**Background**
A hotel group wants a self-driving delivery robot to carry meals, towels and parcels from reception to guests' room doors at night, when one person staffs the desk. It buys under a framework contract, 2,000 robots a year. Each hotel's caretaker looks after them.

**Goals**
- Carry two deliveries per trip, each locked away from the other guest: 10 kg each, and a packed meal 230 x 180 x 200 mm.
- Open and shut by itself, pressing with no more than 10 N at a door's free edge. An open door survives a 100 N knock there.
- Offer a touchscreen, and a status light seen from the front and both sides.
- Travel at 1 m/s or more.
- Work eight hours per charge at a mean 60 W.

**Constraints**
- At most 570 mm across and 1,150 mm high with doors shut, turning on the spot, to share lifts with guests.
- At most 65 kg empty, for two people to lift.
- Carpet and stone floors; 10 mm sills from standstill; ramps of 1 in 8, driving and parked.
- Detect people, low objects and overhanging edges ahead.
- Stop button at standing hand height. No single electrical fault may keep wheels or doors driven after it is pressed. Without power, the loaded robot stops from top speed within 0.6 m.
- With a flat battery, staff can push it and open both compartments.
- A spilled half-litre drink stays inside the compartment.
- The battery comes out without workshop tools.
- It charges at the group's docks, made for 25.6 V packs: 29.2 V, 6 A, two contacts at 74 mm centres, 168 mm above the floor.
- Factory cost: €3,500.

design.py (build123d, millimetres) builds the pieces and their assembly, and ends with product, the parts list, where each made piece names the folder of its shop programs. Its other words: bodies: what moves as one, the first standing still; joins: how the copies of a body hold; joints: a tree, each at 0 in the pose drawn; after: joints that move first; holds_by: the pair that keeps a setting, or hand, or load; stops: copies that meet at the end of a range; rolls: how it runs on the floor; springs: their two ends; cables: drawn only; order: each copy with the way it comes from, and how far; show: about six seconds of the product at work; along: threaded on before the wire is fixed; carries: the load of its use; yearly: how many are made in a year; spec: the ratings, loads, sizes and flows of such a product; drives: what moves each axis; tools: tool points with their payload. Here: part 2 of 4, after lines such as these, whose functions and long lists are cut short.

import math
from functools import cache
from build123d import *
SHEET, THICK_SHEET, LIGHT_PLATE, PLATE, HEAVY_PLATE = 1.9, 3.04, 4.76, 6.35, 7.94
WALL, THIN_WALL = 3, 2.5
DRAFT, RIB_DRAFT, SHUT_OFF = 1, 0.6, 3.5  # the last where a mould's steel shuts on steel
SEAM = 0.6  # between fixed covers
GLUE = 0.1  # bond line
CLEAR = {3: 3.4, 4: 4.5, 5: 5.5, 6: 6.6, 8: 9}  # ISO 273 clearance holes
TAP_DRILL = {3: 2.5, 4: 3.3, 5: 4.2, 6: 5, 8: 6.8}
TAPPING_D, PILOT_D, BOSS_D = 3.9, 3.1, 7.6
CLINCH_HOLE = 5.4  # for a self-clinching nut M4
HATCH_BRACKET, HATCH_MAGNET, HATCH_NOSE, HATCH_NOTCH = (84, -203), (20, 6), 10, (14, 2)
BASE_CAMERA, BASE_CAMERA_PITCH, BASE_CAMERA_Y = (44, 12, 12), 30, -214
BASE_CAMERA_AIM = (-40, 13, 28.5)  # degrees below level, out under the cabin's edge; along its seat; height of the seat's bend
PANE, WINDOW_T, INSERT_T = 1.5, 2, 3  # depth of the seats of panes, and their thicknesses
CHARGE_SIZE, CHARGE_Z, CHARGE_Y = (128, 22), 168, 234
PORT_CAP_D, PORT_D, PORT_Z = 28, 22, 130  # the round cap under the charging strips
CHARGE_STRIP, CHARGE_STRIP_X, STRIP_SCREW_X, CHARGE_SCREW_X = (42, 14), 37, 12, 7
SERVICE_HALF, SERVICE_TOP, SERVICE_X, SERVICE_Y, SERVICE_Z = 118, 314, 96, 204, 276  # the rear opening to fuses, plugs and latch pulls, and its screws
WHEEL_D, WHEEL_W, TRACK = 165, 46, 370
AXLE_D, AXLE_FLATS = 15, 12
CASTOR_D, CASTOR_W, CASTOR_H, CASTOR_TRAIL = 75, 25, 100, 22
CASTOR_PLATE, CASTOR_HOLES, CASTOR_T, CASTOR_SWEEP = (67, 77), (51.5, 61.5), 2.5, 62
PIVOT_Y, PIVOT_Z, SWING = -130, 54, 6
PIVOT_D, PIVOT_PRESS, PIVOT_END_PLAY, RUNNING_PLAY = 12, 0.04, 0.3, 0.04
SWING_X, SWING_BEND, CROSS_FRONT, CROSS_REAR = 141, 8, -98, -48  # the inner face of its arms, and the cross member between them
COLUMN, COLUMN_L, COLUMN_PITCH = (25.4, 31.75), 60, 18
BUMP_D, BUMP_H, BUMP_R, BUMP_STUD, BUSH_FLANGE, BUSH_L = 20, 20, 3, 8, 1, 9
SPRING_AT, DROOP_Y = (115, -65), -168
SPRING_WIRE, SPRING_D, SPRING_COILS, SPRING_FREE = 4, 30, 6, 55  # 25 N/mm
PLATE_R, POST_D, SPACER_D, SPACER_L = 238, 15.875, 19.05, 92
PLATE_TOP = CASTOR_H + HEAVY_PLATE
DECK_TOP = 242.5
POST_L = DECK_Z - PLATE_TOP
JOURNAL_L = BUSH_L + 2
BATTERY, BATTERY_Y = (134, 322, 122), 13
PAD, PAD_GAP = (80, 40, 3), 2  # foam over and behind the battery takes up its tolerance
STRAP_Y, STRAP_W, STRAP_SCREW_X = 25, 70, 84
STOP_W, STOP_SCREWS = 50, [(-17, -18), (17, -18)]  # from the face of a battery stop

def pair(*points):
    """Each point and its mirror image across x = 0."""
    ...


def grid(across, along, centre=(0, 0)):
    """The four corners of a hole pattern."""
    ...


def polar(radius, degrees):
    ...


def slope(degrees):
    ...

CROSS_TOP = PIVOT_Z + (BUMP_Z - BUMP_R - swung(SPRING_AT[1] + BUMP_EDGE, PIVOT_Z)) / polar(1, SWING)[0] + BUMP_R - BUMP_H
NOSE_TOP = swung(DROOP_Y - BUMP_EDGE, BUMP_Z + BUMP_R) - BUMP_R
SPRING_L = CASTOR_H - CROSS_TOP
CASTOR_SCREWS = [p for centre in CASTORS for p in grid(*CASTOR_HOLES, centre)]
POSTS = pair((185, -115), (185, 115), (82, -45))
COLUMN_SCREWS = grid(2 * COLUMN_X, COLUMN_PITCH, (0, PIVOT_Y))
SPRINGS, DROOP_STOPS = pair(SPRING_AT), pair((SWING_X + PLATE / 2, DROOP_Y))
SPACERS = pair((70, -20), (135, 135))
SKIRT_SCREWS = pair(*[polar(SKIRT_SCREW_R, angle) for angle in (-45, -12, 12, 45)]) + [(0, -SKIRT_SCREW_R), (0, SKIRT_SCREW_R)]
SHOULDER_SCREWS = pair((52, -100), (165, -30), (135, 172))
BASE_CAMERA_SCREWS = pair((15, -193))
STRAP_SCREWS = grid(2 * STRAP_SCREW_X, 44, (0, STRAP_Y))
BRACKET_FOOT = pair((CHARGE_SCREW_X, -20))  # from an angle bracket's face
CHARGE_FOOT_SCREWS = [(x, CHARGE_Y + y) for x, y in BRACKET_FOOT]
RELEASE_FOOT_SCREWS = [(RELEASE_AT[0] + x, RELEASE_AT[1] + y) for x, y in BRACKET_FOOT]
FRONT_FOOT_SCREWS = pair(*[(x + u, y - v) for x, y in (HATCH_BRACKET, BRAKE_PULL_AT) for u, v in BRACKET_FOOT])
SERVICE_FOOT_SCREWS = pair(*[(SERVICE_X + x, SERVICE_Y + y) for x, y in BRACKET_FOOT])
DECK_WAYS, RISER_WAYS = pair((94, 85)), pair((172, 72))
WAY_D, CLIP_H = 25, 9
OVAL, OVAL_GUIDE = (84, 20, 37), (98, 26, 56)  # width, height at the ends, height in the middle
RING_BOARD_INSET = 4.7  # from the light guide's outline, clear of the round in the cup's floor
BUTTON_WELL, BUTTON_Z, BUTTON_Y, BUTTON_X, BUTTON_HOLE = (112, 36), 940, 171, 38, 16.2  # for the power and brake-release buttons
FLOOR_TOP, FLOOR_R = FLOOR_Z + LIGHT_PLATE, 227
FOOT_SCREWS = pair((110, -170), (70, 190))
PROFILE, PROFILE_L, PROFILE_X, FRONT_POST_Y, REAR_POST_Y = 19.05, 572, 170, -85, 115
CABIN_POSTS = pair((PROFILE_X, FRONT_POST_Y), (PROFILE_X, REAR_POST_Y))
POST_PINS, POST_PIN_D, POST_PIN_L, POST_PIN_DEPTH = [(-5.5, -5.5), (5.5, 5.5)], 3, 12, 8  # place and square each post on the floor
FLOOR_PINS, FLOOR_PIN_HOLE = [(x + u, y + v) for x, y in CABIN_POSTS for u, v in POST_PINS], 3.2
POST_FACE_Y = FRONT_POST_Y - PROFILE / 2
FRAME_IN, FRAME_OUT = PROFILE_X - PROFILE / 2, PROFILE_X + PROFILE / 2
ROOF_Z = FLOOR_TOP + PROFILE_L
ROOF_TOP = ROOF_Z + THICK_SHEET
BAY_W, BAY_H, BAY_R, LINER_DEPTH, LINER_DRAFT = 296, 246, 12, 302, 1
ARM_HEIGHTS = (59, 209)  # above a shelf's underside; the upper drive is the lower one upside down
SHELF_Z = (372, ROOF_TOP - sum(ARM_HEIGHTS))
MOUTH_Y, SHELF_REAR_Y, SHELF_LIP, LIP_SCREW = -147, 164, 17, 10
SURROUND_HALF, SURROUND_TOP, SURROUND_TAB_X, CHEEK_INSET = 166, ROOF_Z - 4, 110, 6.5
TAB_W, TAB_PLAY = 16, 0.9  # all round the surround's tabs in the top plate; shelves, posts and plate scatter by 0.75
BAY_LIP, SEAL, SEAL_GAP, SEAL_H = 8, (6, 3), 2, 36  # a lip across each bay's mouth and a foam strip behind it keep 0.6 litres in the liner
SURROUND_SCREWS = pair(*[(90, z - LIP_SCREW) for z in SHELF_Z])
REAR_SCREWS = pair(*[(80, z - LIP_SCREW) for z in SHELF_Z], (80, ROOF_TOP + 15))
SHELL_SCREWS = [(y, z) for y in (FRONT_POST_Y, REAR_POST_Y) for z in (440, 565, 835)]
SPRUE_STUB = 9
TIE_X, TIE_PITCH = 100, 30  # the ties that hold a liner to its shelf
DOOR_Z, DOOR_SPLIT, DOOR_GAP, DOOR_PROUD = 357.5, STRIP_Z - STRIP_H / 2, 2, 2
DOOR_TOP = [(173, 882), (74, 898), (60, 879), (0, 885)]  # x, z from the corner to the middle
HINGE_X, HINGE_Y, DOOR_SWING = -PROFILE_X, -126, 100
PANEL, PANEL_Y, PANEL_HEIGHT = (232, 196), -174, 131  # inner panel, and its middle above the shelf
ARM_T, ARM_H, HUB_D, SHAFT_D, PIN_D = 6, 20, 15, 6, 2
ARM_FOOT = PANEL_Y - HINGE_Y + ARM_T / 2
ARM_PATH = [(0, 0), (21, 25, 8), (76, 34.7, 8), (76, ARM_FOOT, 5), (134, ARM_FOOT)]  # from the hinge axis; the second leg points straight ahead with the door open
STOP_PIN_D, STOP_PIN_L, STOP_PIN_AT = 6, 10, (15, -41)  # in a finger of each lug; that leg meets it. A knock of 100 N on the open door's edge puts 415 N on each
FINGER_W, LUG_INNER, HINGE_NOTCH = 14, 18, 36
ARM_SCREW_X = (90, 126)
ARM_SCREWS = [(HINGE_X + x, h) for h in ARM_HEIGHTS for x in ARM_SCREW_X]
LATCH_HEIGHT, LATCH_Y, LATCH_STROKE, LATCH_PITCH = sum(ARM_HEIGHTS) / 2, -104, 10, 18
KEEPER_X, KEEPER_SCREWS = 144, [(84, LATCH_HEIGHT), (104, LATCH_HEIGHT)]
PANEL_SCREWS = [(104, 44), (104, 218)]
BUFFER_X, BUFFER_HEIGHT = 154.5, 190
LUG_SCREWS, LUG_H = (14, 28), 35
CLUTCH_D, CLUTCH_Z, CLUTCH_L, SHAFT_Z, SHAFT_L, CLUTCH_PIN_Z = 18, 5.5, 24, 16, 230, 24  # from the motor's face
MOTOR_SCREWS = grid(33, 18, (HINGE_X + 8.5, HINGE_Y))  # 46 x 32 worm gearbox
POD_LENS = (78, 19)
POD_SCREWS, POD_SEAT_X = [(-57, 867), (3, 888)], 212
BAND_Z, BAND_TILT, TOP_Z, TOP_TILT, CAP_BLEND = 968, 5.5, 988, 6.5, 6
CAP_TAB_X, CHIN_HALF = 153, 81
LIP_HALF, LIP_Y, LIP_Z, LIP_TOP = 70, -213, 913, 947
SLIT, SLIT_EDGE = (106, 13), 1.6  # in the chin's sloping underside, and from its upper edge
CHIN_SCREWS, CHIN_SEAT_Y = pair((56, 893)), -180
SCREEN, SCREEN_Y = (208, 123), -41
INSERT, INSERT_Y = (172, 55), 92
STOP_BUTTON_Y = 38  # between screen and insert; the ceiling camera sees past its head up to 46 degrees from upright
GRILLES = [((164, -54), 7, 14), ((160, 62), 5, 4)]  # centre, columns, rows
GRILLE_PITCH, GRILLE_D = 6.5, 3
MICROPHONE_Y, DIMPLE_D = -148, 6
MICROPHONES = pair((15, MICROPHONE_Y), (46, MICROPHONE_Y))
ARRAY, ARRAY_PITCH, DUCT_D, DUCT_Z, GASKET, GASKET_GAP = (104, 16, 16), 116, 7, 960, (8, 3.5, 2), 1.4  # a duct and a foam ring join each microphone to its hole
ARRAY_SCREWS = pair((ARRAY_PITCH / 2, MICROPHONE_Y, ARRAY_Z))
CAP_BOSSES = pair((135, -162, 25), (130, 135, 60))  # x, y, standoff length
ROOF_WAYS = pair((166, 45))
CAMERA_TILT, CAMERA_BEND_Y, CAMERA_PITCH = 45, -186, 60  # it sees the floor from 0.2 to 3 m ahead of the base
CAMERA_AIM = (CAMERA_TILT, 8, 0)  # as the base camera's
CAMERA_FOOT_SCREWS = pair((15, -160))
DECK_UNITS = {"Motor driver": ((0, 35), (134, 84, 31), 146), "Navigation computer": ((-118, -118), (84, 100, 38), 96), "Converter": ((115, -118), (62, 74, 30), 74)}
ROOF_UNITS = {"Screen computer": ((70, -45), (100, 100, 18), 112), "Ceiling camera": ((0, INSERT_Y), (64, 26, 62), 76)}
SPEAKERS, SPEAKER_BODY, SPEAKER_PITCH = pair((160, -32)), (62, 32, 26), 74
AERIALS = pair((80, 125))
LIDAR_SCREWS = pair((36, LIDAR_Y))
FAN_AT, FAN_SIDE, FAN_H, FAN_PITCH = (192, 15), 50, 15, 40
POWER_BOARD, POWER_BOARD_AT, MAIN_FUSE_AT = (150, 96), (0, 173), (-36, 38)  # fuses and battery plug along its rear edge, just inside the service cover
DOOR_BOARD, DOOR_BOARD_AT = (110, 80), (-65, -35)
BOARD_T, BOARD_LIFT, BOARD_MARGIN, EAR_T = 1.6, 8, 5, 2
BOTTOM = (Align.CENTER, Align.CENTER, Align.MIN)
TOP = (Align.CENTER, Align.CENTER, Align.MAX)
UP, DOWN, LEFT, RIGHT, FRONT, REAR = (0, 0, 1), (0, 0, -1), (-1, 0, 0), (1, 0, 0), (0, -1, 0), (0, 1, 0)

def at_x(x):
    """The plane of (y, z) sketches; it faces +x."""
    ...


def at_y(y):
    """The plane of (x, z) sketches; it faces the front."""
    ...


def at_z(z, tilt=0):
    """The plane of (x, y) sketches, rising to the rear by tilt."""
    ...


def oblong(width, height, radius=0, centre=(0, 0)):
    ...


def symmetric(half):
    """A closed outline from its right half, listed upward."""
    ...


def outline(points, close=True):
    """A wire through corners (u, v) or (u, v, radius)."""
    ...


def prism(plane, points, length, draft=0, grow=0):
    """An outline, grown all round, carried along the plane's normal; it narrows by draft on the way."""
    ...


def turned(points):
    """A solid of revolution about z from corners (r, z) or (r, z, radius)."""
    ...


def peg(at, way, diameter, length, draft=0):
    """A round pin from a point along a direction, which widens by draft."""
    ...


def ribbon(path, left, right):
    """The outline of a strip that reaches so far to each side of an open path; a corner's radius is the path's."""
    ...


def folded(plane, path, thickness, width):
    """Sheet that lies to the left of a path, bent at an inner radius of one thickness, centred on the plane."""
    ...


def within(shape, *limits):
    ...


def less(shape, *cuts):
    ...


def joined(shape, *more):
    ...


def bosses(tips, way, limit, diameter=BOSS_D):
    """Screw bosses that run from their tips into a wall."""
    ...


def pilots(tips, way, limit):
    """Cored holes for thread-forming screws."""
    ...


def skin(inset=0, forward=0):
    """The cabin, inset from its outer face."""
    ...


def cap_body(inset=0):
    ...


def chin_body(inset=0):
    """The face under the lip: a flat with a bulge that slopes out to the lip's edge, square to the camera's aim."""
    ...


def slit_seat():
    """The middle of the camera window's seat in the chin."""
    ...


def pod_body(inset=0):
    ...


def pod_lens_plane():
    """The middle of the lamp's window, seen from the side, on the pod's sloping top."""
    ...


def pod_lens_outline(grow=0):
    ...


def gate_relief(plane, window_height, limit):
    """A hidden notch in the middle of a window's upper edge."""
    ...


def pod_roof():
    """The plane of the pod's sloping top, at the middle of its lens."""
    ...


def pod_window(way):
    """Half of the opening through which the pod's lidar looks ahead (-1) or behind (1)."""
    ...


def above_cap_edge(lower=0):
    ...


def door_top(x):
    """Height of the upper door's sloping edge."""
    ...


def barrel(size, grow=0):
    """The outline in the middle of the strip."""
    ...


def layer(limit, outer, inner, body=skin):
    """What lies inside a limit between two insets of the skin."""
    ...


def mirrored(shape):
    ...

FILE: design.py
@cache
def make_right_pod():
    tips = [(POD_SEAT_X, y, z) for y, z in POD_SCREWS]
    with BuildPart() as pod:
        add(pod_body())
        add(pod_body(THIN_WALL), mode=Mode.SUBTRACT)
        add(skin(-0.3), mode=Mode.SUBTRACT)
        add([pod_window(-1), pod_window(1), pod_lens_outline(GLUE), gate_relief(pod_lens_plane(), POD_LENS[1], pod_body(THIN_WALL / 2))], mode=Mode.SUBTRACT)
        add(bosses(tips, RIGHT, pod_body(1.8)))
        add(pilots(tips, RIGHT, pod_body(2.2)), mode=Mode.SUBTRACT)
    return pod.part


@cache
def make_left_pod():
    return mirrored(make_right_pod())


def pod_lens_seat():
    """The lens has its length along y and its edges along x."""
    return Plane(pod_roof().origin, RIGHT, Vector(RIGHT).cross(pod_roof().x_dir))


@cache
def make_pod_lens():
    with BuildPart() as lens:
        add(pod_lens_seat().to_local_coords(layer(pod_lens_outline(), -0.5, THIN_WALL, pod_body)))
    return lens.part


# ---------------------------------------------------------------- Cap


def cap_top():
    return at_z(TOP_Z, TOP_TILT)


def cap_limit():
    """What lies above the cap's lower edge, with the tabs beside the chin."""
    tab = [(CHIN_HALF + SEAM, door_top(CHIN_HALF) + DOOR_GAP), (CAP_TAB_X, door_top(CAP_TAB_X) + DOOR_GAP), (CAP_TAB_X + 0.5, LIP_Z), (CHIN_HALF + SEAM - 0.2, LIP_Z)]
    tabs = [prism(at_y(-180), [(side * x, z) for x, z in tab], 40) for side in (-1, 1)]
    notch = prism(at_y(-170), symmetric([(CHIN_HALF + SEAM, tab[0][1]), tab[3]]), 60)
    return less(joined(above_cap_edge(), *tabs), notch)


@cache
def make_cap():
    with BuildPart() as cap:
        add(cap_body())
        add(cap_body(WALL), mode=Mode.SUBTRACT)
        add(cap_limit(), mode=Mode.INTERSECT)
        # Bosses for self-tapping inserts
        tips = [(x, y, ROOF_TOP + length) for x, y, length in CAP_BOSSES]
        add(bosses(tips, UP, cap_body(2), 12))
        add([within(peg(tip, UP, 5.9, 40, -RIB_DRAFT), cap_body(THIN_WALL)) for tip in tips], mode=Mode.SUBTRACT)
        # Ducts to the microphones, and bosses for their array
        ears = [(x, y, z + EAR_T) for x, y, z in ARRAY_SCREWS]
        add(bosses([(*p, DUCT_Z) for p in MICROPHONES], UP, cap_body(2), DUCT_D) + bosses(ears, UP, cap_body(2)))
        add(pilots(ears, UP, cap_body(THIN_WALL)), mode=Mode.SUBTRACT)
        # Seats of the touchscreen and the oblong insert
        with BuildSketch(cap_top()):
            with Locations((0, SCREEN_Y)):
                RectangleRounded(SCREEN[0] + SEAM, SCREEN[1] + SEAM, 2)
            with Locations((0, INSERT_Y)):
                SlotOverall(INSERT[0] + SEAM, INSERT[1] + SEAM)
        extrude(amount=PANE, both=True, mode=Mode.SUBTRACT)
        with BuildSketch(cap_top()):
            with Locations((0, SCREEN_Y)):
                RectangleRounded(SCREEN[0] - 8, SCREEN[1] - 8, 2)
            with Locations((0, INSERT_Y)):
                SlotOverall(INSERT[0] - 12, INSERT[1] - 12)
        extrude(amount=2 * WALL, dir=(0, 0, -1), mode=Mode.SUBTRACT)
        # Loudspeaker, vent, stop button and microphone holes, upright as the mould opens
        with BuildSketch(at_z(950)):
            for centre, columns, rows in GRILLES:
                with Locations(*pair(centre)):
                    with GridLocations(GRILLE_PITCH, GRILLE_PITCH, columns, rows):
                        Circle(GRILLE_D / 2)
            with Locations((0, STOP_BUTTON_Y)):
                Circle(BUTTON_HOLE / 2 + 0.3)
            with Locations(*MICROPHONES):
                Circle(GRILLE_D / 2)
        extrude(amount=50, mode=Mode.SUBTRACT)
        for p in MICROPHONES:
            mouth, normal = max(cap_body().find_intersection_points(Axis((*p, 0), UP)), key=lambda hit: hit[0].Z)
            add(peg(mouth - normal, normal, DIMPLE_D - 2 * slope(65), 2, 65), mode=Mode.SUBTRACT)
    return cap.part


@cache
def make_chin():
    top = LIP_Z - SEAM / 2
    edge = [*[(x, z + DOOR_GAP + (x == DOOR_TOP[1][0]) * 0.5) for x, z in DOOR_TOP[:0:-1]], (CHIN_HALF, door_top(CHIN_HALF) + DOOR_GAP), (CHIN_HALF, top)]
    tips = [(x, CHIN_SEAT_Y, z) for x, z in CHIN_SCREWS]
    with BuildPart() as chin:
        add(layer(prism(at_y(-190), symmetric(edge), 40), 0, THIN_WALL, chin_body))
        add(prism(slit_seat(), oblong(SLIT[0], 2 * SLIT[1], 0, (0, SLIT[1] / 2)), 2 * PANE, grow=GLUE), mode=Mode.SUBTRACT)
        add(prism(at_y(-195), oblong(SLIT[0] - 12, 17, 0, (0, top)), 20, -DRAFT), mode=Mode.SUBTRACT)  # behind the window
        add(bosses(tips, FRONT, chin_body(1.8)))
        add(pilots(tips, FRONT, chin_body(2.2)), mode=Mode.SUBTRACT)
    return chin.part


@cache
def make_camera_window():
    with BuildPart() as window:
        with BuildSketch():
            Rectangle(*SLIT)
        extrude(amount=WINDOW_T)
    return window.part


@cache
def make_top_insert():
    with BuildPart() as insert:
        with BuildSketch():
            SlotOverall(*INSERT)
        extrude(amount=INSERT_T)
    return insert.part


# ---------------------------------------------------------------- Bays


def liner_body(inset=0, before=10):
    """A bay along +y from the lower edge of its mouth; it starts so far before the mouth."""
    mouth = oblong(BAY_W + 2 * WALL, BAY_H + 2 * WALL, BAY_R + WALL, (0, BAY_H / 2 + WALL))
    body = prism(at_y(-before), mouth, inset - LINER_DEPTH - before, LINER_DRAFT, before * slope(LINER_DRAFT) - inset)
    return body.fillet(8 - inset, body.edges().group_by(Axis.Y)[-1])


def liner_level():
    """The liner's floor as it lies on the shelf."""
    return at_z(0, LINER_DRAFT)


def liner_mouth():
    """Its front edge, which leaves room for the squeezed seal."""
    return Plane((0, 0, 0), z_dir=liner_level().y_dir).offset(SEAL_GAP)


def liner_notches():
    """For the hinge arms with their lugs, and the latch bolt."""
    notches = [(-1, h, HINGE_NOTCH, 56) for h in ARM_HEIGHTS] + [(1, LATCH_HEIGHT, 12, 50)]
    return [liner_level().location * prism(at_y(depth), oblong(20, width, 0, (side * BAY_W / 2, height - SHEET)), depth + 1, -SHUT_OFF - LINER_DRAFT) for side, height, width, depth in notches]


@cache
def make_liner():
    level = liner_level()
    tips = pair((TIE_X, SHELF_REAR_Y - MOUTH_Y, TIE_PITCH - LIP_SCREW - SHEET))
    with BuildPart() as liner:
        add(liner_body())
        add([level.location * peg(tip, FRONT, BOSS_D, 10, 2) for tip in tips])
        add(peg((0, LINER_DEPTH + SPRUE_STUB, BAY_H / 2), FRONT, 4, SPRUE_STUB + 1, DRAFT))  # what is left of the sprue
        add(liner_body(WALL), mode=Mode.SUBTRACT)
        split(bisect_by=liner_mouth(), keep=Keep.TOP)
        add(liner_notches(), mode=Mode.SUBTRACT)
        add([peg(level.from_local_coords(tip) + Vector(0, 1), FRONT, PILOT_D, 10) for tip in tips], mode=Mode.SUBTRACT)
    return liner.part


def tray_body(inset=0):
    body = prism(at_z(inset), oblong(266, 268, 14), 27, -5, -inset)  # 25 deep inside, for a spill on a ramp
    return body.fillet(4 - inset, body.edges().group_by(Axis.Z)[0])


@cache
def make_spill_tray():
    with BuildPart() as tray:
        add(tray_body())
        add(tray_body(2), mode=Mode.SUBTRACT)
    return tray.part


# ---------------------------------------------------------------- Chassis and suspension

THREAD_DEPTH = {5: 17, 6: 14, 8: 18}  # of blind tapped holes
DRILL_PAST, LEAD_IN, DRILL_POINT = 4, 0.5, 118
BUSH_SEAT_D, LUG_SEAT_D = 14, 8  # H7
BATTERY_ENDS = [Pos(0, BATTERY_Y) * Rot(Z=turn) * Pos(0, -BATTERY[1] / 2 - gap) for turn, gap in ((0, 0), (180, PAD_GAP))]
STRAP_H = BATTERY[2] + PAD_GAP
STOP_HOLES = [tuple((end * Pos(*p)).position)[:2] for end in BATTERY_ENDS for p in STOP_SCREWS]
FAN_SCREWS = grid(FAN_PITCH, FAN_PITCH, FAN_AT)
DECK_UNIT_SCREWS = [(x + way * pitch / 2, y) for (x, y), _, pitch in DECK_UNITS.values() for way in (-1, 1)] + LIDAR_SCREWS
ROOF_UNIT_SCREWS = [(x + way * pitch / 2, y) for (x, y), _, pitch in ROOF_UNITS.values() for way in (-1, 1)] + [(x, y + way * SPEAKER_PITCH / 2) for x, y in SPEAKERS for way in (-1, 1)]


def board_holes(size, centre=(0, 0)):
    return grid(size[0] - 2 * BOARD_MARGIN, size[1] - 2 * BOARD_MARGIN, centre)


def holes(*patterns):
    """Cuts patterns of (diameter, places) from the sketch in hand."""
    for diameter, places in patterns:
        with Locations(*places):
            Circle(diameter / 2, mode=Mode.SUBTRACT)


def tapped(at, way, d):
    """A blind tapped hole, from its countersunk mouth along a direction."""
    core, depth = TAP_DRILL[d] / 2, THREAD_DEPTH[d]
    tip = depth + DRILL_PAST + core / slope(DRILL_POINT / 2)
    return Plane(at, z_dir=way) * turned([(0, 0), (d / 2 + LEAD_IN, 0), (d / 2, LEAD_IN), (d / 2, depth), (core, depth), (core, depth + DRILL_PAST), (0, tip)])


def pillar(diameter, length, thread):
    with BuildPart() as bar:
        Cylinder(diameter / 2, length, align=BOTTOM)
        chamfer(bar.edges().filter_by(GeomType.CIRCLE), LEAD_IN)
        add([tapped((0, 0, 0), UP, thread), tapped((0, 0, length), DOWN, thread)], mode=Mode.SUBTRACT)
    return bar.part


@cache
def make_chassis_post():
    return pillar(POST_D, POST_L, 6)


@cache
def make_pivot_column():
    """It hangs under the chassis plate."""
    with BuildPart() as column:
        Box(*COLUMN, COLUMN_L, align=TOP)
        add(peg((-COLUMN[0] / 2, 0, PIVOT_Z - CASTOR_H), RIGHT, PIVOT_D, COLUMN[0]), mode=Mode.SUBTRACT)
        chamfer(column.edges().filter_by(GeomType.CIRCLE), LEAD_IN)
        add([tapped((0, way * COLUMN_PITCH / 2, 0), DOWN, 6) for way in (-1, 1)], mode=Mode.SUBTRACT)
    return column.part


@cache
def make_pivot_pin():
    """Its thicker end is pressed into the column, flush with the column's back. The two pins face each other and keep the swing frame between them."""
    with BuildPart() as pin:
        Cylinder((PIVOT_D + PIVOT_PRESS) / 2, COLUMN[0], align=BOTTOM)
        Cylinder((PIVOT_D - RUNNING_PLAY) / 2, COLUMN[0] + JOURNAL_L, align=BOTTOM)
        ends = pin.edges().filter_by(GeomType.CIRCLE).sort_by(Axis.Z)
        chamfer([ends[0], ends[-1]], LEAD_IN)
    return pin.part


@cache
def make_cabin_spacer():
    return pillar(SPACER_D, SPACER_L, 8)


@cache
def make_chassis_plate():
    with BuildPart() as plate:
        with BuildSketch():
            Circle(PLATE_R)
            # Openings for each wheel with its arm, for its nut and leads, and for its brake's hand release
            for x, size in ((TRACK / 2 - 10, (WHEEL_W + 30, WHEEL_D + 22, 12)), (SWING_X - 12, (44, 40, 8)), (TRACK / 2 + 24, (28, 36, 8))):
                with Locations(*pair((x, 0))):
                    RectangleRounded(*size, mode=Mode.SUBTRACT)
            holes((CLEAR[6], POSTS + COLUMN_SCREWS), (WAY_D, DECK_WAYS), (8, CASTOR_SCREWS), (6, SPRINGS + DROOP_STOPS), (5, STRAP_SCREWS + STOP_HOLES))
            holes((4, SKIRT_SCREWS + CHARGE_FOOT_SCREWS + FRONT_FOOT_SCREWS))
        extrude(amount=HEAVY_PLATE)
    return plate.part


@cache
def make_deck():
    with BuildPart() as deck:
        with BuildSketch():
            Circle(PLATE_R)
            holes((CLEAR[6], POSTS), (CLEAR[8], SPACERS), (WAY_D, DECK_WAYS), (FAN_SIDE - 6, [FAN_AT]))
            holes((4, SHOULDER_SCREWS + DECK_UNIT_SCREWS + BASE_CAMERA_SCREWS + FAN_SCREWS + SERVICE_FOOT_SCREWS + RELEASE_FOOT_SCREWS))
            holes((3, board_holes(POWER_BOARD, POWER_BOARD_AT)))
        extrude(amount=LIGHT_PLATE)
    return deck.part


@cache
def make_swing_frame():
    """A cross member with an arm bent up at each end; each arm runs from its nose past the pivot to a wheel."""
    axle, outer, low, knee, nose = WHEEL_D / 2, SWING_X + PLATE, CROSS_TOP - PLATE, CROSS_TOP + SWING_BEND + 2, DROOP_Y - 16
    relief, bend = CROSS_FRONT - SWING_BEND, SWING_BEND + PLATE
    arm = [(nose, NOSE_TOP, 4), (nose, NOSE_TOP - 14, 6), (PIVOT_Y - 8, PIVOT_Z - 15, 15), (relief, PIVOT_Z - 15, 6), (relief, knee, 4), (CROSS_REAR + 10, knee, 10),
           (-22, axle - 14, 6), (24, axle - 14, 6), (24, axle + 16, 6), (-55, axle + 16, 30), (DROOP_Y + 20, NOSE_TOP, 30)]
    with BuildPart() as frame:
        add(prism(at_y(CROSS_REAR), ribbon([(-outer, knee), (-outer, low, bend), (outer, low, bend), (outer, knee)], PLATE, 0), CROSS_REAR - CROSS_FRONT))
        add([peg((*p, low), UP, 6, PLATE) for p in SPRINGS], mode=Mode.SUBTRACT)
        with BuildSketch(at_x(-outer), at_x(SWING_X)):
            add(Face(outline(arm)))
            holes((BUSH_SEAT_D, [(PIVOT_Y, PIVOT_Z)]))
        extrude(amount=PLATE)
        with BuildSketch(at_x(-outer), at_x(SWING_X)):  # a fork for the hub motor's 15 mm axle with two flats; the wheel comes out downward
            with Locations((0, axle)):
                Circle(AXLE_D / 2 + 0.05)
                Rectangle(AXLE_D, AXLE_D, align=(Align.CENTER, Align.MAX))
                Rectangle(AXLE_FLATS + 0.3, 3 * AXLE_D, mode=Mode.INTERSECT)
        extrude(amount=PLATE, mode=Mode.SUBTRACT)
    return frame.part


def tube(outer, inner, length):
    with BuildPart() as sleeve:
        Cylinder(outer / 2, length, align=BOTTOM)
        Hole(inner / 2)
    return sleeve.part


@cache
def make_wheel_spring():
    """A coil spring with closed ends, as fitted; a bump stop centres each end."""
    return tube(SPRING_D, SPRING_D - 2 * SPRING_WIRE, SPRING_L)


@cache
def make_battery_strap():
    half, height, reach = BATTERY[0] / 2 + 1, STRAP_H, STRAP_SCREW_X + 9
    with BuildPart() as strap:
        add(folded(at_y(0), [(-reach, 0), (-half, 0), (-half, height), (half, height), (half, 0), (reach, 0)], SHEET, STRAP_W))
        add([peg((x, y - STRAP_Y, 0), UP, CLEAR[5], SHEET) for x, y in STRAP_SCREWS], mode=Mode.SUBTRACT)
    return strap.part


@cache
def make_battery_stop():
    with BuildPart() as stop:
        add(folded(at_x(0), [(-28, 0), (0, 0), (0, BATTERY[2] - 4)], THICK_SHEET, STOP_W))
        add([peg((*p, 0), UP, CLEAR[5], THICK_SHEET) for p in STOP_SCREWS], mode=Mode.SUBTRACT)
    return stop.part


def angle_bracket(height, places):
    """An angle on two screws, tapped M4 at these places across its upright."""
    with BuildPart() as bracket:
        add(folded(at_x(0), [(-29, 0), (0, 0), (0, height + 9)], LIGHT_PLATE, 30))
        add([peg((*p, 0), UP, CLEAR[4], LIGHT_PLATE) for p in BRACKET_FOOT], mode=Mode.SUBTRACT)
        add([peg((x, 0, height), FRONT, 4, LIGHT_PLATE) for x in places], mode=Mode.SUBTRACT)
    return bracket.part


@cache
def make_charge_bracket():
    return angle_bracket(CHARGE_Z - PLATE_TOP, (-CHARGE_SCREW_X, CHARGE_SCREW_X))


@cache
def make_cover_bracket():
    return angle_bracket(SERVICE_Z - DECK_TOP, (0,))


@cache
def make_charge_strip():
    with BuildPart() as strip:
        with BuildSketch():
            RectangleRounded(*CHARGE_STRIP, 3)
            holes((3, pair((STRIP_SCREW_X, 0))))
        extrude(amount=THICK_SHEET)
    return strip.part


def circuit_board(size, *pegs):
    with BuildPart() as board:
        with BuildSketch():
            RectangleRounded(*size, 2)
            holes((3.2, board_holes(size)), *pegs)
        extrude(amount=BOARD_T)
    return board.part


@cache
def make_power_board():
    return circuit_board(POWER_BOARD, (2.4, [MAIN_FUSE_AT]))


@cache
def make_door_board():
    return circuit_board(DOOR_BOARD)


@cache
def make_ring_board():
    with BuildPart() as board:
        with BuildSketch():
            add(Face(barrel(OVAL_GUIDE, -RING_BOARD_INSET)))
        extrude(amount=BOARD_T)
    return board.part


# ---------------------------------------------------------------- Cabin frame and door gear

END_PLAY = {-1: 0.05, 1: 0.6}  # under and over a door's arms
ARM_LEAD_IN, SHAFT_FLAT, SHAFT_FLAT_L = 1, 1, 9  # the shaft is gripped by its flat, which lines its cross holes up with those of the arms
DRIVES = [Pos(HINGE_X, HINGE_Y, SHELF_Z[0]) * Rot(Z=180), Pos(HINGE_X, HINGE_Y, ROOF_TOP) * Rot(Y=180)]  # at the motors' faces
LUGS = [(z + h + way * (ARM_H / 2 + END_PLAY[way] + BUSH_FLANGE), way) for z in SHELF_Z for h, way in zip(ARM_HEIGHTS, (-1, 1))]  # the ear's face, and the way the web runs
LUG_HOLES = [z + way * d for z, way in LUGS for d in LUG_SCREWS]
LATCH_HOLES = [z + LATCH_HEIGHT + way * LATCH_PITCH / 2 for z in SHELF_Z for way in (-1, 1)]
LUG_REACH = POST_FACE_Y - HINGE_Y
SENSOR_DROP, SENSOR_L = sum(LUG_SCREWS) / 2, 17.5
SENSOR_HOLES = [z + way * SENSOR_DROP for z, way in LUGS[1:3]]
MOTOR_SEAT = [(CLEAR[3], MOTOR_SCREWS), (10.2, [(HINGE_X, HINGE_Y)])]  # the gearbox's 10 mm boss is its pilot
# The clinch nuts of a shelf, by the way they face: for the posts, the surround, and the rear shell and liner ties
SHELF_NUTS = {RIGHT: [(SHEET - FRAME_IN, y) for y in (FRONT_POST_Y, REAR_POST_Y)], LEFT: [(FRAME_IN - SHEET, y) for y in (FRONT_POST_Y, REAR_POST_Y)],
              REAR: [(x, MOUTH_Y + SHEET) for x, _ in SURROUND_SCREWS[:2]], FRONT: [(x, SHELF_REAR_Y - SHEET) for x, *_ in REAR_SCREWS[:2] + pair((TIE_X,))]}
ROOF_NUTS = ROOF_UNIT_SCREWS + CAMERA_FOOT_SCREWS + AERIALS


def post_cross_holes(front):
    """Mouth, direction and diameter of each screw hole through a cabin post."""
    sideways = sorted({z for _, z in SHELL_SCREWS} | {z - LIP_SCREW for z in SHELF_Z})
    forward = [(z, 4) for z in LUG_HOLES + LATCH_HOLES] + [(z, 3) for z in SENSOR_HOLES]
    return [((PROFILE / 2, 0, z - FLOOR_TOP), LEFT, CLEAR[4]) for z in sideways] + [((0, PROFILE / 2, z - FLOOR_TOP), FRONT, CLEAR[d]) for z, d in forward if front]

def cabin_post(front):
    """Square bar, so that the cross screws clamp through solid metal."""
    with BuildPart() as post:
        Box(PROFILE, PROFILE, PROFILE_L, align=BOTTOM)
        add([tapped((0, 0, 0), UP, 5), tapped((0, 0, PROFILE_L), DOWN, 5)], mode=Mode.SUBTRACT)
        add([peg(*hole, PROFILE) for hole in post_cross_holes(front)], mode=Mode.SUBTRACT)
        add([peg((*p, 0), UP, POST_PIN_D, POST_PIN_DEPTH) for p in POST_PINS], mode=Mode.SUBTRACT)
    return post.part


@cache
def make_front_post():
    return cabin_post(True)


@cache
def make_rear_post():
    return cabin_post(False)


def shelf(carries_motor):
    low = SHEET - SHELF_LIP - 2
    with BuildPart() as tray:
        with BuildSketch():
            with Locations((0, (MOUTH_Y + SHELF_REAR_Y) / 2)):
                RectangleRounded(2 * FRAME_IN - 10, SHELF_REAR_Y - MOUTH_Y - 10, 3)
            if carries_motor:
                with Locations((HINGE_X + 8, HINGE_Y)):
                    RectangleRounded(44, 32, 4)
                holes(*MOTOR_SEAT, (18, SPACERS))  # the large ones let a key reach the four screws that hold the cabin on the base
        extrude(amount=SHEET)
        add(folded(at_x(0), [(SHELF_REAR_Y, low), (SHELF_REAR_Y, SHEET), (MOUTH_Y, SHEET), (MOUTH_Y, low)], SHEET, 220))
        add(folded(at_y((FRONT_POST_Y + REAR_POST_Y) / 2), [(FRAME_IN, low), (FRAME_IN, SHEET), (-FRAME_IN, SHEET), (-FRAME_IN, low)], SHEET, REAR_POST_Y - FRONT_POST_Y + PROFILE))
        add([peg((*p, -LIP_SCREW), -Vector(way), CLINCH_HOLE, SHEET) for way, places in SHELF_NUTS.items() for p in places], mode=Mode.SUBTRACT)
    return tray.part


@cache
def make_lower_shelf():
    return shelf(True)


@cache
def make_middle_shelf():
    return shelf(False)


@cache
def make_liner_tie():
    with BuildPart() as tie:
        with BuildSketch():
            SlotCenterToCenter(TIE_PITCH, 14, rotation=90)
            holes((CLEAR[4], [(0, -TIE_PITCH / 2), (0, TIE_PITCH / 2)]))
        extrude(amount=SHEET)
    return tie.part


@cache
def make_cabin_floor():
    with BuildPart() as floor:
        with BuildSketch():
            Circle(FLOOR_R)
            holes((CLEAR[8], SPACERS), (CLEAR[5], CABIN_POSTS), (FLOOR_PIN_HOLE, FLOOR_PINS), (5.2, FOOT_SCREWS), (WAY_D, RISER_WAYS))
        extrude(amount=LIGHT_PLATE)
    return floor.part


@cache
def make_top_plate():
    with BuildPart() as plate:
        with BuildSketch():
            with Locations((0, (CHIN_SEAT_Y + SHELF_REAR_Y) / 2)):
                RectangleRounded(2 * FRAME_OUT + 10, SHELF_REAR_Y - CHIN_SEAT_Y - 16, 20)
        extrude(amount=THICK_SHEET)
        # Flanges for the chin and the rear shell
        add(folded(at_x(0), [(0, THICK_SHEET), (CHIN_SEAT_Y, THICK_SHEET), (CHIN_SEAT_Y, -26)], THICK_SHEET, 132))
        add(folded(at_x(0), [(0, 0), (SHELF_REAR_Y, 0), (SHELF_REAR_Y, 27)], THICK_SHEET, 190))
        add(prism(at_y(SHELF_REAR_Y), oblong(BUTTON_WELL[0], 21, 3, (0, BUTTON_Z - ROOF_Z)), THICK_SHEET), mode=Mode.SUBTRACT)  # room for the buttons
        add([peg((x, CHIN_SEAT_Y, z - ROOF_Z), REAR, CLEAR[4], THICK_SHEET) for x, z in CHIN_SCREWS], mode=Mode.SUBTRACT)
        add([peg((x, SHELF_REAR_Y, z - ROOF_Z), FRONT, CLINCH_HOLE, THICK_SHEET) for x, z in REAR_SCREWS[-2:]], mode=Mode.SUBTRACT)
        with BuildSketch():
            with Locations(*pair((SURROUND_TAB_X, MOUTH_Y - WALL / 2))):
                Rectangle(TAB_W + 2 * TAB_PLAY, WALL + 2 * TAB_PLAY)
            for diameter, places in ((CLEAR[5], CABIN_POSTS), (CLEAR[4], [p[:2] for p in CAP_BOSSES]), *MOTOR_SEAT, (WAY_D, ROOF_WAYS),
                                     (CLINCH_HOLE, ROOF_NUTS), (3, board_holes(DOOR_BOARD, DOOR_BOARD_AT))):
                with Locations(*places):
                    Circle(diameter / 2)
        extrude(amount=THICK_SHEET, mode=Mode.SUBTRACT)
    return plate.part


def camera_seat(tilt, rise, upright):
    """The sloping face of a camera bracket; it looks ahead, and down by tilt."""
    y, z = polar(rise, 90 + tilt)
    return Plane((0, y, z + upright), RIGHT, (0, *polar(1, 180 + tilt)))


def camera_mount(aim, pitch, screws):
    seat, upright = camera_seat(*aim), aim[2]
    path = [tuple(seat.from_local_coords((0, 7)))[1:], *[(0, upright)] * bool(upright), (0, 0), (screws[0][1] + 8, 0)]
    with BuildPart() as bracket:
        add(folded(at_x(0), path, SHEET, pitch + 14))
        add([peg((*p, 0), UP, CLEAR[4], SHEET) for p in screws], mode=Mode.SUBTRACT)
        add([seat * peg(p, DOWN, CLEAR[3], SHEET) for p in pair((pitch / 2, 0, 0))], mode=Mode.SUBTRACT)
    return bracket.part


@cache
def make_camera_bracket():
    return camera_mount(CAMERA_AIM, CAMERA_PITCH, [(x, y - CAMERA_BEND_Y) for x, y in CAMERA_FOOT_SCREWS])


@cache
def make_base_camera_bracket():
    return camera_mount(BASE_CAMERA_AIM, BASE_CAMERA_PITCH, [(x, y - BASE_CAMERA_Y) for x, y in BASE_CAMERA_SCREWS])


@cache
def make_hinge_lug():
    """A web against the post, and an ear for the bush with a finger for the stop pin."""
    half, (pin_x, pin_y), finger, flat = PROFILE / 2, STOP_PIN_AT, FINGER_W / 2, LUG_REACH - 3 * LIGHT_PLATE
    ear = [(-half, flat), (-half, -half, 9), (pin_x - finger, -half, 6), (pin_x - finger, pin_y - finger, 6), (pin_x + finger, pin_y - finger, 6), (pin_x + finger, 0, 20), (LUG_INNER, flat)]
    with BuildPart() as lug:
        add(folded(at_x((LUG_INNER - half) / 2), [(LUG_REACH, -LUG_H), (LUG_REACH, 0), (flat, 0)], LIGHT_PLATE, LUG_INNER + half))
        with BuildSketch():
            add(Face(outline(ear)))
            holes((LUG_SEAT_D, [(0, 0)]), (STOP_PIN_D, [STOP_PIN_AT]))
        extrude(amount=-LIGHT_PLATE)
        add([peg((0, LUG_REACH, -drop), FRONT, d, LIGHT_PLATE) for d, drop in (*zip((4, 4), LUG_SCREWS), (CLEAR[3], SENSOR_DROP))], mode=Mode.SUBTRACT)
    return lug.part


@cache
def make_top_hinge_lug():
    return mirrored(make_hinge_lug())


@cache
def arm_casting():
    """The cranked arm as it leaves the die, drafted both ways from the middle."""
    lean = ARM_H / 2 * slope(1.5)
    rows = [(-ARM_H / 2, lean), (0, 0), (ARM_H / 2, lean)]
    with BuildPart() as arm:
        paths = [ribbon([*ARM_PATH[:-1], (ARM_PATH[-1][0] - thin, ARM_FOOT)], ARM_T / 2 - thin, ARM_T / 2 - thin) for _, thin in rows]
        add(Solid.make_loft([at_z(z) * outline(path) for (z, _), path in zip(rows, paths)], True))
        add(turned([(0, -ARM_H / 2), *[(HUB_D / 2 - thin, z) for z, thin in rows], (0, ARM_H / 2)]))
        add(turned([(0, -ARM_H / 2), *[(2.3 + 1.5 * thin, z) for z, thin in rows], (0, ARM_H / 2)]), mode=Mode.SUBTRACT)
    return arm.part


@cache
def make_hinge_arm():
    with BuildPart() as arm:
        add(arm_casting())
        with Locations((0, 0, ARM_H / 2)):
            CounterSinkHole(SHAFT_D / 2, SHAFT_D / 2 + ARM_LEAD_IN, counter_sink_angle=90)
        add(peg((-HUB_D, 0, 0), RIGHT, PIN_D, 2 * HUB_D), mode=Mode.SUBTRACT)
        add([peg((x, ARM_FOOT - ARM_T, 0), REAR, CLEAR[4], 2 * ARM_T) for x in ARM_SCREW_X], mode=Mode.SUBTRACT)
    return arm.part


SHAFT_PINS = [z - SHAFT_Z for z in (CLUTCH_PIN_Z, *ARM_HEIGHTS)]


@cache
def make_hinge_shaft():
    with BuildPart() as shaft:
        Cylinder((SHAFT_D - RUNNING_PLAY) / 2, SHAFT_L, align=BOTTOM)
        chamfer(shaft.edges().filter_by(GeomType.CIRCLE), LEAD_IN)
        add([peg((-SHAFT_D, 0, z), RIGHT, PIN_D, 2 * SHAFT_D) for z in SHAFT_PINS], mode=Mode.SUBTRACT)
        with Locations((SHAFT_D - SHAFT_FLAT, 0, SHAFT_L)):
            Box(SHAFT_D, SHAFT_D, SHAFT_FLAT_L, align=TOP, mode=Mode.SUBTRACT)
    return shaft.part


@cache
def make_door_panel():
    x, y, tongue_x, tongue_y = PANEL[0] / 2, PANEL[1] / 2, BUFFER_X + 6, LATCH_HEIGHT - PANEL_HEIGHT - 24  # the tongue backs the keeper and meets the buffer
    with BuildPart() as panel:
        with BuildSketch():
            add(Face(outline([(*corner, 9) for corner in ((-x, -y), (x, -y), (x, tongue_y), (tongue_x, tongue_y), (tongue_x, y), (-x, y))])))
            holes((CLEAR[4], [(x, h - PANEL_HEIGHT) for x, h in ARM_SCREWS + KEEPER_SCREWS + PANEL_SCREWS]))
        extrude(amount=SHEET)
    return panel.part


@cache
def make_keeper():
    reach = LATCH_Y - PANEL_Y
    with BuildPart() as keeper:
        add(folded(at_z(0), [(KEEPER_SCREWS[0][0] - KEEPER_X - 9, 0), (0, 0), (0, reach + 11)], THICK_SHEET, 30))
        fillet(keeper.edges().filter_by(Axis.X).group_by(Axis.Y)[-1] + keeper.edges().filter_by(Axis.Y).group_by(Axis.X)[0], 6)
        add([peg((x - KEEPER_X, 0, 0), REAR, CLEAR[4], THICK_SHEET) for x, _ in KEEPER_SCREWS], mode=Mode.SUBTRACT)
        add(prism(at_x(0), oblong(8, 11, 2, (reach, 0)), -THICK_SHEET), mode=Mode.SUBTRACT)  # for the 6 mm bolt
    return keeper.part


# ---------------------------------------------------------------- Bought parts

BUTTON_HEADS = {3: (5.7, 1.65, 2), 4: (7.6, 2.2, 2.5), 5: (9.5, 2.75, 3), 6: (10.5, 3.3, 4), 8: (14, 4.4, 5)}  # ISO 7380: diameter, height, key
STUD = 6  # of the standoffs and aerials
OVERSIZE = 0.08  # of bushes, spring pins and the battery's plug; a free spring pin is 0.3 to 0.5 over its hole
CAP_INSERT_D, CAP_INSERT_L = 6.5, 8


def spun(*profile):
    """A round bought part from its half section."""
    with BuildPart() as part:
        add(turned(list(profile)))
    return part.part


def hexagon(z, across_flats, height):
    return prism(at_z(z), [polar(across_flats / math.sqrt(3), 60 * k) for k in range(6)], height)


@cache
def make_screw(d, length):
    head, height, key = BUTTON_HEADS[d]
    with BuildPart() as screw:
        with BuildSketch(Plane.XZ):
            with BuildLine():
                Polyline((0.6 * key, height), (0, height), (0, -length), (0.38 * d, -length), (d / 2, 0.12 * d - length), (d / 2, 0), (head / 2, 0), (head / 2, 0.15 * height))
                RadiusArc((head / 2, 0.15 * height), (0.6 * key, height), -0.6 * head)
            make_face()
        revolve()
        add(hexagon(0.4 * height, key, height), mode=Mode.SUBTRACT)
    return screw.part


@cache
def make_tapping_screw(length):
    with BuildPart() as screw:
        add(turned([(0, -length), (0.4, -length), (TAPPING_D / 2, 3.1 - length), (TAPPING_D / 2, 0), (3.7, 0), (3.7, 3.2, 1.3), (0, 3.2)]))
        with BuildSketch(at_z(1.5)):
            Rectangle(4, 0.9)
            Rectangle(0.9, 4)
        extrude(amount=2, mode=Mode.SUBTRACT)
    return screw.part


@cache
def make_set_screw():
    with BuildPart() as screw:
        add(turned([(0, -6), (1.5, -6), (2, -5.5), (2, 0), (0, 0)]))
        add(hexagon(-2, 2, 2), mode=Mode.SUBTRACT)
    return screw.part


@cache
def make_standoff(d, length):
    """Stands on z = 0 with its stud below."""
    with BuildPart() as standoff:
        add(hexagon(0, {3: 5.5, 4: 7}[d], length))
        Cylinder(d / 2, STUD, align=TOP)
        add(peg((0, 0, length), DOWN, d, 2 * d), mode=Mode.SUBTRACT)
    return standoff.part


@cache
def make_insert():
    return spun((2, -CAP_INSERT_L), (CAP_INSERT_D / 2 - 0.5, -CAP_INSERT_L), (CAP_INSERT_D / 2, 1 - CAP_INSERT_L), (CAP_INSERT_D / 2, 0), (2, 0))


@cache
def make_clinch_nut():
    return spun((2, -0.9), (CLINCH_HOLE / 2, -0.9), (CLINCH_HOLE / 2, 0), (3.95, 0), (3.95, 2), (2, 2))


@cache
def make_spring_pin(d, length):
    half = [(0.3 * d, length / 2), (0.43 * d, length / 2), ((d + OVERSIZE) / 2, length / 2 - 0.2 * d)]
    return spun(*half, *[(r, -z) for r, z in half[::-1]])


@cache
def make_stop_pin():
    radius = STOP_PIN_D / 2
    return spun((0, 0), (radius - 0.3, 0), (radius, 0.6), (radius, STOP_PIN_L - 0.6), (radius - 0.3, STOP_PIN_L), (0, STOP_PIN_L))


@cache
def make_battery_pad():
    with BuildPart() as pad:
        Box(*PAD, align=BOTTOM)
    return pad.part


@cache
def make_bay_seal():
    """A foam strip, laid along the floor of a bay's mouth and up both sides."""
    width, thickness = SEAL
    half, corner = BAY_W / 2 + width, BAY_R + WALL
    with BuildPart() as seal:
        add(prism(at_z(0), ribbon([(-half, SEAL_H), (-half, 0, corner), (half, 0, corner), (half, SEAL_H)], width, 0), -thickness))
    return seal.part


@cache
def make_microphone_gasket():
    return tube(*GASKET)


@cache
def make_cable_clip(cable_d):
    """It stands on z = 0; the cable runs along y."""
    with BuildPart() as clip:
        add(prism(at_z(0), oblong(16, 16, 2), 1.5))
        with BuildSketch(Plane.XZ):
            Rectangle(3, CLIP_H, align=(Align.CENTER, Align.MIN))
            with Locations((0, CLIP_H)):
                Circle(cable_d / 2 + 1.3)
                Circle(cable_d / 2 + 0.1, mode=Mode.SUBTRACT)
                Rectangle(0.7 * cable_d, 4, align=(Align.CENTER, Align.MIN), mode=Mode.SUBTRACT)
        extrude(amount=4, both=True)
    return clip.part


@cache
def make_thumb_screw():
    """DIN 464, M5 x 10; the knurl is left out"""
    return spun((0, -10), (2, -10), (2.5, -9.5), (2.5, 0), (5, 0), (5, 7.5), (10, 7.5, 0.5), (10, 11.5, 0.5), (0, 11.5))


MAGNET_FLOOR = 2.5  # under its screw's head


@cache
def make_hatch_magnet():
    radius, height = HATCH_MAGNET[0] / 2, HATCH_MAGNET[1]
    return spun((CLEAR[4] / 2, 0), (radius, 0, 1), (radius, height), (4, height), (4, MAGNET_FLOOR), (CLEAR[4] / 2, MAGNET_FLOOR))


@cache
def make_axle_washer():
    return tube(24, 13, 2.5)


@cache
def make_axle_nut():
    with BuildPart() as nut:
        add(hexagon(0, 18, 10.8))
        add(turned([(0, 10.8), (8.5, 10.8), (7.2, 14.4), (0, 14.4)]))
        Hole(6)
    return nut.part


@cache
def make_bush(bore, seat, length, flange):
    """At its free sizes: the seat closes the bore by the press fit."""
    low, inside, outside = BUSH_FLANGE - length, (bore + RUNNING_PLAY + OVERSIZE) / 2, (seat + OVERSIZE) / 2
    return spun((inside, low), (seat / 2 - 0.3, low), (outside, low + 0.5), (outside, 0), (flange / 2, 0), (flange / 2, BUSH_FLANGE), (inside, BUSH_FLANGE))


@cache
def make_grommet(panel):
    bore, hole, flange = WAY_D / 2 - 3, WAY_D / 2, WAY_D / 2 + 3
    return spun((bore, -3, 1), (hole - 0.5, -3), (hole + 0.8, 0), (hole, 0), (hole, panel), (flange, panel), (flange, panel + 2, 1), (bore, panel + 2, 1))


@cache
def make_port_cap():
    hole, flange, back = PORT_D / 2, PORT_CAP_D / 2, -WALL - 0.2
    return spun((0, 0), (hole - 2, 0), (hole - 2, back - 3), (hole - 0.5, back - 3), (hole + 0.8, back), (hole + 0.1, back), (hole + 0.1, 0), (flange, 0), (flange, 2, 1.5), (0, 2))


@cache
def make_bump_stop():
    return spun((0, -BUMP_STUD), (3, -BUMP_STUD), (3, 0), (BUMP_D / 2, 0), (BUMP_D / 2, BUMP_H, BUMP_R), (0, BUMP_H))


@cache
def make_door_buffer():
    length = MOUTH_Y - WALL - PANEL_Y
    return spun((0, 0), (5.5, 0), (4.5, length, 1.5), (0, length))


# The hub motor: z runs outward from the middle of the tread.
AXLE_SHOULDER = SWING_X + PLATE - TRACK / 2
AXLE_SEAT, AXLE_END = AXLE_SHOULDER - 5.5, AXLE_SHOULDER - 26
HUB_BEARINGS = (-22, 10)
AXLE_NOSE, HUB_FERRULE = 25, (24, 30)  # the hand release sits on the axle's outer end; its ferrule ends so far above the axle, and so far out


@cache
def make_hub_axle():
    with BuildPart() as axle:
        add(turned([(3.5, AXLE_END), (5.4, AXLE_END), (6, AXLE_END + 0.6), (6, AXLE_SEAT), (AXLE_D / 2, AXLE_SEAT), (AXLE_D / 2, AXLE_SHOULDER), (10, AXLE_SHOULDER), (10, -22),
                    (8.5, -22), (8.5, -12), (11, -12), (11, 10), (8.5, 10), (8.5, AXLE_NOSE), (2.05, AXLE_NOSE), (2.05, 6), (0, 6), (0, 0), (3.5, 0)]))
        with Locations(*[(0, way * (AXLE_FLATS / 2 + 2.02), AXLE_SEAT) for way in (-1, 1)]):
            Box(AXLE_D, 4, AXLE_SHOULDER - AXLE_SEAT, align=BOTTOM, mode=Mode.SUBTRACT)
        add(peg((0, 0, -7), RIGHT, 6, 12), mode=Mode.SUBTRACT)  # the lead's way to the winding
        add(prism(at_z(7), oblong(24, 5.2), 2.6), mode=Mode.SUBTRACT)  # for the hand release's yoke
    return axle.part


@cache
def make_hub_stator():
    with BuildPart() as stator:
        add(turned([(11, -2), (37, -2), (37, -13), (54, -13), (54, 13), (37, 13), (37, 2), (15, 2), (15, 8), (11, 8)]))
        with PolarLocations(48, 27):
            Box(14, 2.5, 30, mode=Mode.SUBTRACT)
    return stator.part


@cache
def make_hub_brake():
    """Coil, springs, armature and pressure plate, on the stator; without current they clamp the disc."""
    return spun((15, 2), (36, 2), (36, 17.5), (24, 17.5), (24, 16.1), (34.5, 16.1), (34.5, 13), (22, 13), (22, 9.5), (15, 9.5))


@cache
def make_hub_release():
    """The brake's hand release. A Bowden cable turns a 10:1 cam in the housing; its rod and yoke push the armature off the disc. All are drawn as one"""
    with BuildPart() as release:
        add(turned([(0, 8.1), (2, 8.1), (2, AXLE_NOSE), (11, AXLE_NOSE), (11, AXLE_NOSE + 10, 2), (0, AXLE_NOSE + 10)]))
        add(within(prism(at_z(8.1), oblong(32, 5), 1.4), peg((0, 0, 0), UP, 30, 10)))
        add(peg((0, 0, HUB_FERRULE[1]), RIGHT, 6, HUB_FERRULE[0]))
    return release.part


@cache
def make_hub_brake_disc():
    """Splined to the rotor's boss; the teeth are left out"""
    return spun((21, 13.1), (34, 13.1), (34, 16), (21, 16))


@cache
def make_hub_encoder():
    return spun((24, -14.5), (32, -14.5), (32, -2), (24, -2))


@cache
def make_hub_inner_ring():
    with BuildPart() as ring:
        add(tube(22, 17, 10))
        with Locations((0, 0, 5)):
            with PolarLocations(13, 10):
                Sphere(2.3)
    return ring.part


@cache
def make_hub_outer_ring():
    return spun((14.6, 0), (17.5, 0), (17.5, 10), (14.6, 10), (14.6, 6.72), (15.33, 6), (15.33, 4), (14.6, 3.28))


@cache
def make_hub_rotor():
    return spun((9, 21), (16, 21), (16, 20), (17.5, 20), (17.5, 10), (21, 10), (21, 18), (58, 18), (58, -18), (63, -18), (63, 22), (24, 22), (21, 24), (9, 24))


@cache
def make_hub_cover():
    return spun((10.5, -24), (21, -24), (24, -22), (63, -22), (63, -18), (32, -18), (32, -15.5), (21, -15.5), (21, -12), (17.5, -12), (17.5, -22), (16, -22), (16, -22.5), (10.5, -22.5))


@cache
def make_hub_magnets():
    return spun((54.6, -13), (58, -13), (58, 13), (54.6, 13))


@cache
def make_tyre():
    return spun((63, -WHEEL_W / 2), (WHEEL_D / 2, -WHEEL_W / 2, 11), (WHEEL_D / 2, WHEEL_W / 2, 11), (63, WHEEL_W / 2))


# The castor hangs below z = 0 and trails toward +y.
CASTOR_AXLE, FORK_TOP = (0, CASTOR_TRAIL, CASTOR_D / 2 - CASTOR_H), -11.5


@cache
def make_castor_plate():
    with BuildPart() as plate:
        with BuildSketch():
            RectangleRounded(*CASTOR_PLATE, 6)
            holes((8.4, grid(*CASTOR_HOLES)))
        extrude(amount=-CASTOR_T)
        add(turned([(0, -16.5), (5, -16.5), (7.4, -14.1), (5, -14.1), (5, -7), (23, -7), (18, -CASTOR_T), (0, -CASTOR_T)]))  # upper race and king pin
    return plate.part


@cache
def make_castor_fork():
    _, trail, axle = CASTOR_AXLE
    with BuildPart() as fork:
        add(folded(at_y(0), [(18.5, -90), (18.5, FORK_TOP), (-18.5, FORK_TOP), (-18.5, -90)], CASTOR_T, 120))
        add(prism(at_x(-30), [(-25, FORK_TOP), (-25, -20), (trail - 6, axle - 11, 8), (trail + 11, axle - 11, 8), (25, FORK_TOP)], 60), mode=Mode.INTERSECT)
        add(turned([(0, FORK_TOP), (25, FORK_TOP), (23, -7.05), (0, -7.05)]))  # lower race
        add(peg((0, 0, 0), DOWN, 10.1, 20), mode=Mode.SUBTRACT)
        add(Plane(CASTOR_AXLE, z_dir=RIGHT) * turned([(0, -20.5), (6, -20.5), (6, -18), (4, -18), (4, 18), (6, 18), (6, 20.5), (0, 20.5)]))  # riveted axle
    return fork.part


@cache
def make_castor_wheel():
    half = [(4.05, 15.8), (9, 15.8), (9, 5), (25, 5), (26, CASTOR_W / 2), (CASTOR_D / 2, CASTOR_W / 2, 4)]
    with BuildPart() as wheel:
        add(Plane(CASTOR_AXLE, z_dir=RIGHT) * turned(half + [(r, -z, *rest) for r, z, *rest in half[::-1]]))
    return wheel.part


# The door's worm gear motor: its face lies on z = 0, the motor toward -x.
WORM_HOLES = [(HINGE_X - x, y - HINGE_Y) for x, y in MOTOR_SCREWS]
WORM_TAIL = 65


@cache
def make_door_motor():
    with BuildPart() as motor:
        add(prism(at_z(0), oblong(46, 32, 3, (-8.5, 0)), -25))
        add(Plane((0, 0, -12.5), z_dir=LEFT) * turned([(0, 31), (12.2, 31), (12.2, 62.5, 1.5), (5, 62.5), (5, WORM_TAIL), (0, WORM_TAIL)]))
        Cylinder(5, 0.8, align=BOTTOM)
        add(turned([(0, -24), (3.05, -24), (3.05, -16.1), (10.5, -16.1), (10.5, -8.9), (3.05, -8.9), (3.05, 1), (0, 1)]), mode=Mode.SUBTRACT)
        add([peg((*p, 0), DOWN, 3, 5) for p in WORM_HOLES], mode=Mode.SUBTRACT)
    return motor.part


@cache
def make_door_motor_shaft():
    with BuildPart() as shaft:
        add(turned([(0, -23.5), (3, -23.5), (3, -16), (10, -16), (10, -9), (3, -9), (3, 13.6), (2.6, 14), (0, 14)]))
        with Locations((5.5, 0, 14)):
            Box(6, 6, 11, align=TOP, mode=Mode.SUBTRACT)
    return shaft.part


SET_SCREW_Z = 9.5


@cache
def make_slip_clutch():
    low, high, r = CLUTCH_Z, CLUTCH_Z + CLUTCH_L, CLUTCH_D / 2
    with BuildPart() as clutch:
        add(turned([(3, low), (r, low, 0.5), (r, 14), (r - 1, 14), (r - 1, 16), (r, 16), (r, 20), (7.5, 20), (7.5, high, 0.5), (3, high)]))
        add([peg((0, 0, SET_SCREW_Z), RIGHT, 4, r), peg((-r, 0, CLUTCH_PIN_Z), RIGHT, PIN_D, CLUTCH_D)], mode=Mode.SUBTRACT)
    return clutch.part


@cache
def make_magnet_collar():
    return tube(15, SHAFT_D + 0.02, 8)


@cache
def make_end_sensor():
    """Two Hall switches in one block; it stands on z = 0."""
    with BuildPart() as sensor:
        add(prism(at_z(0), oblong(18, 7.5, 1), SENSOR_L))
        with Locations(*pair((7, 0, SENSOR_L))):
            Box(3, 4, 2, align=BOTTOM)
        add(peg((0, 0, 0), UP, 3, 7), mode=Mode.SUBTRACT)
    return sensor.part


# The latch: its bolt lies on the x axis, and x = 0 is the middle of the post.
LATCH_BACK, LATCH_FERRULE, PULL_L = POST_FACE_Y - LATCH_Y, (14.5, 17.5), 12


@cache
def make_latch_body():
    with BuildPart() as body:
        add(prism(at_y(LATCH_BACK), oblong(29, 30, 2, (-3.5, 0)), 2 * LATCH_BACK))
        add(prism(at_y(LATCH_BACK - 1), oblong(12, 12, 2, (LATCH_FERRULE[0] - 1, 0)), 15))  # holds the bell crank by which the release cable draws the bolt's tail
        add(peg((*LATCH_FERRULE, 0), FRONT, 6, 10))  # that cable's ferrule points to the rear, outside the post
        add([peg((-20, 0, 0), RIGHT, 6.1, 21.3 + LATCH_STROKE), peg((-13, 0, 0), RIGHT, 9.2, 3 + LATCH_STROKE)], mode=Mode.SUBTRACT)
        add([peg((0, LATCH_BACK, way * LATCH_PITCH / 2), FRONT, 4, 7) for way in (-1, 1)], mode=Mode.SUBTRACT)
    return body.part


@cache
def make_latch_bolt():
    with BuildPart() as bolt:
        add(at_x(0) * turned([(0, -32), (2, -32), (3, -30), (3, -13), (4.5, -13), (4.5, -10), (3, -10), (3, 1), (0, 1)]))
    return bolt.part


@cache
def make_release_pull(knob):
    """Ferrule and knob are drawn as one, pushed home"""
    with BuildPart() as pull:
        add(turned([(0, -PULL_L), (2, -PULL_L), (2, knob - 2), (knob / 2, knob), (knob / 2, knob + 4, 1.5), (0, knob + 4)]))
        add(hexagon(0, 7, 3))
    return pull.part


def cased_unit(size, pitch, fins=0, sockets=(), lenses=()):
    """A case on two mounting ears, with cooling slots, sockets (x, 1 behind or -1 in front) and round openings on top (x, diameter)."""
    width, depth, height = size
    with BuildPart() as unit:
        with BuildSketch():
            RectangleRounded(pitch + 11, min(depth, 40) - 2, 3)
            holes((CLEAR[4], pair((pitch / 2, 0))))
        extrude(amount=EAR_T)
        add(prism(at_z(0), oblong(width, depth, 3), height))
        if fins:
            with Locations((0, 0, height)):
                with GridLocations(7, 0, fins, 1):
                    Box(4, depth, 7, align=TOP, mode=Mode.SUBTRACT)
        for x, way in sockets:
            with Locations((x, way * depth / 2, SOCKET_Z)):
                Box(10, 2 * SOCKET_L, 8)
        for x, diameter in lenses:
            add(peg((x, 0, height), DOWN, diameter, 2, -20), mode=Mode.SUBTRACT)
    return unit.part


SOCKET_Z, SOCKET_L = 12, 4
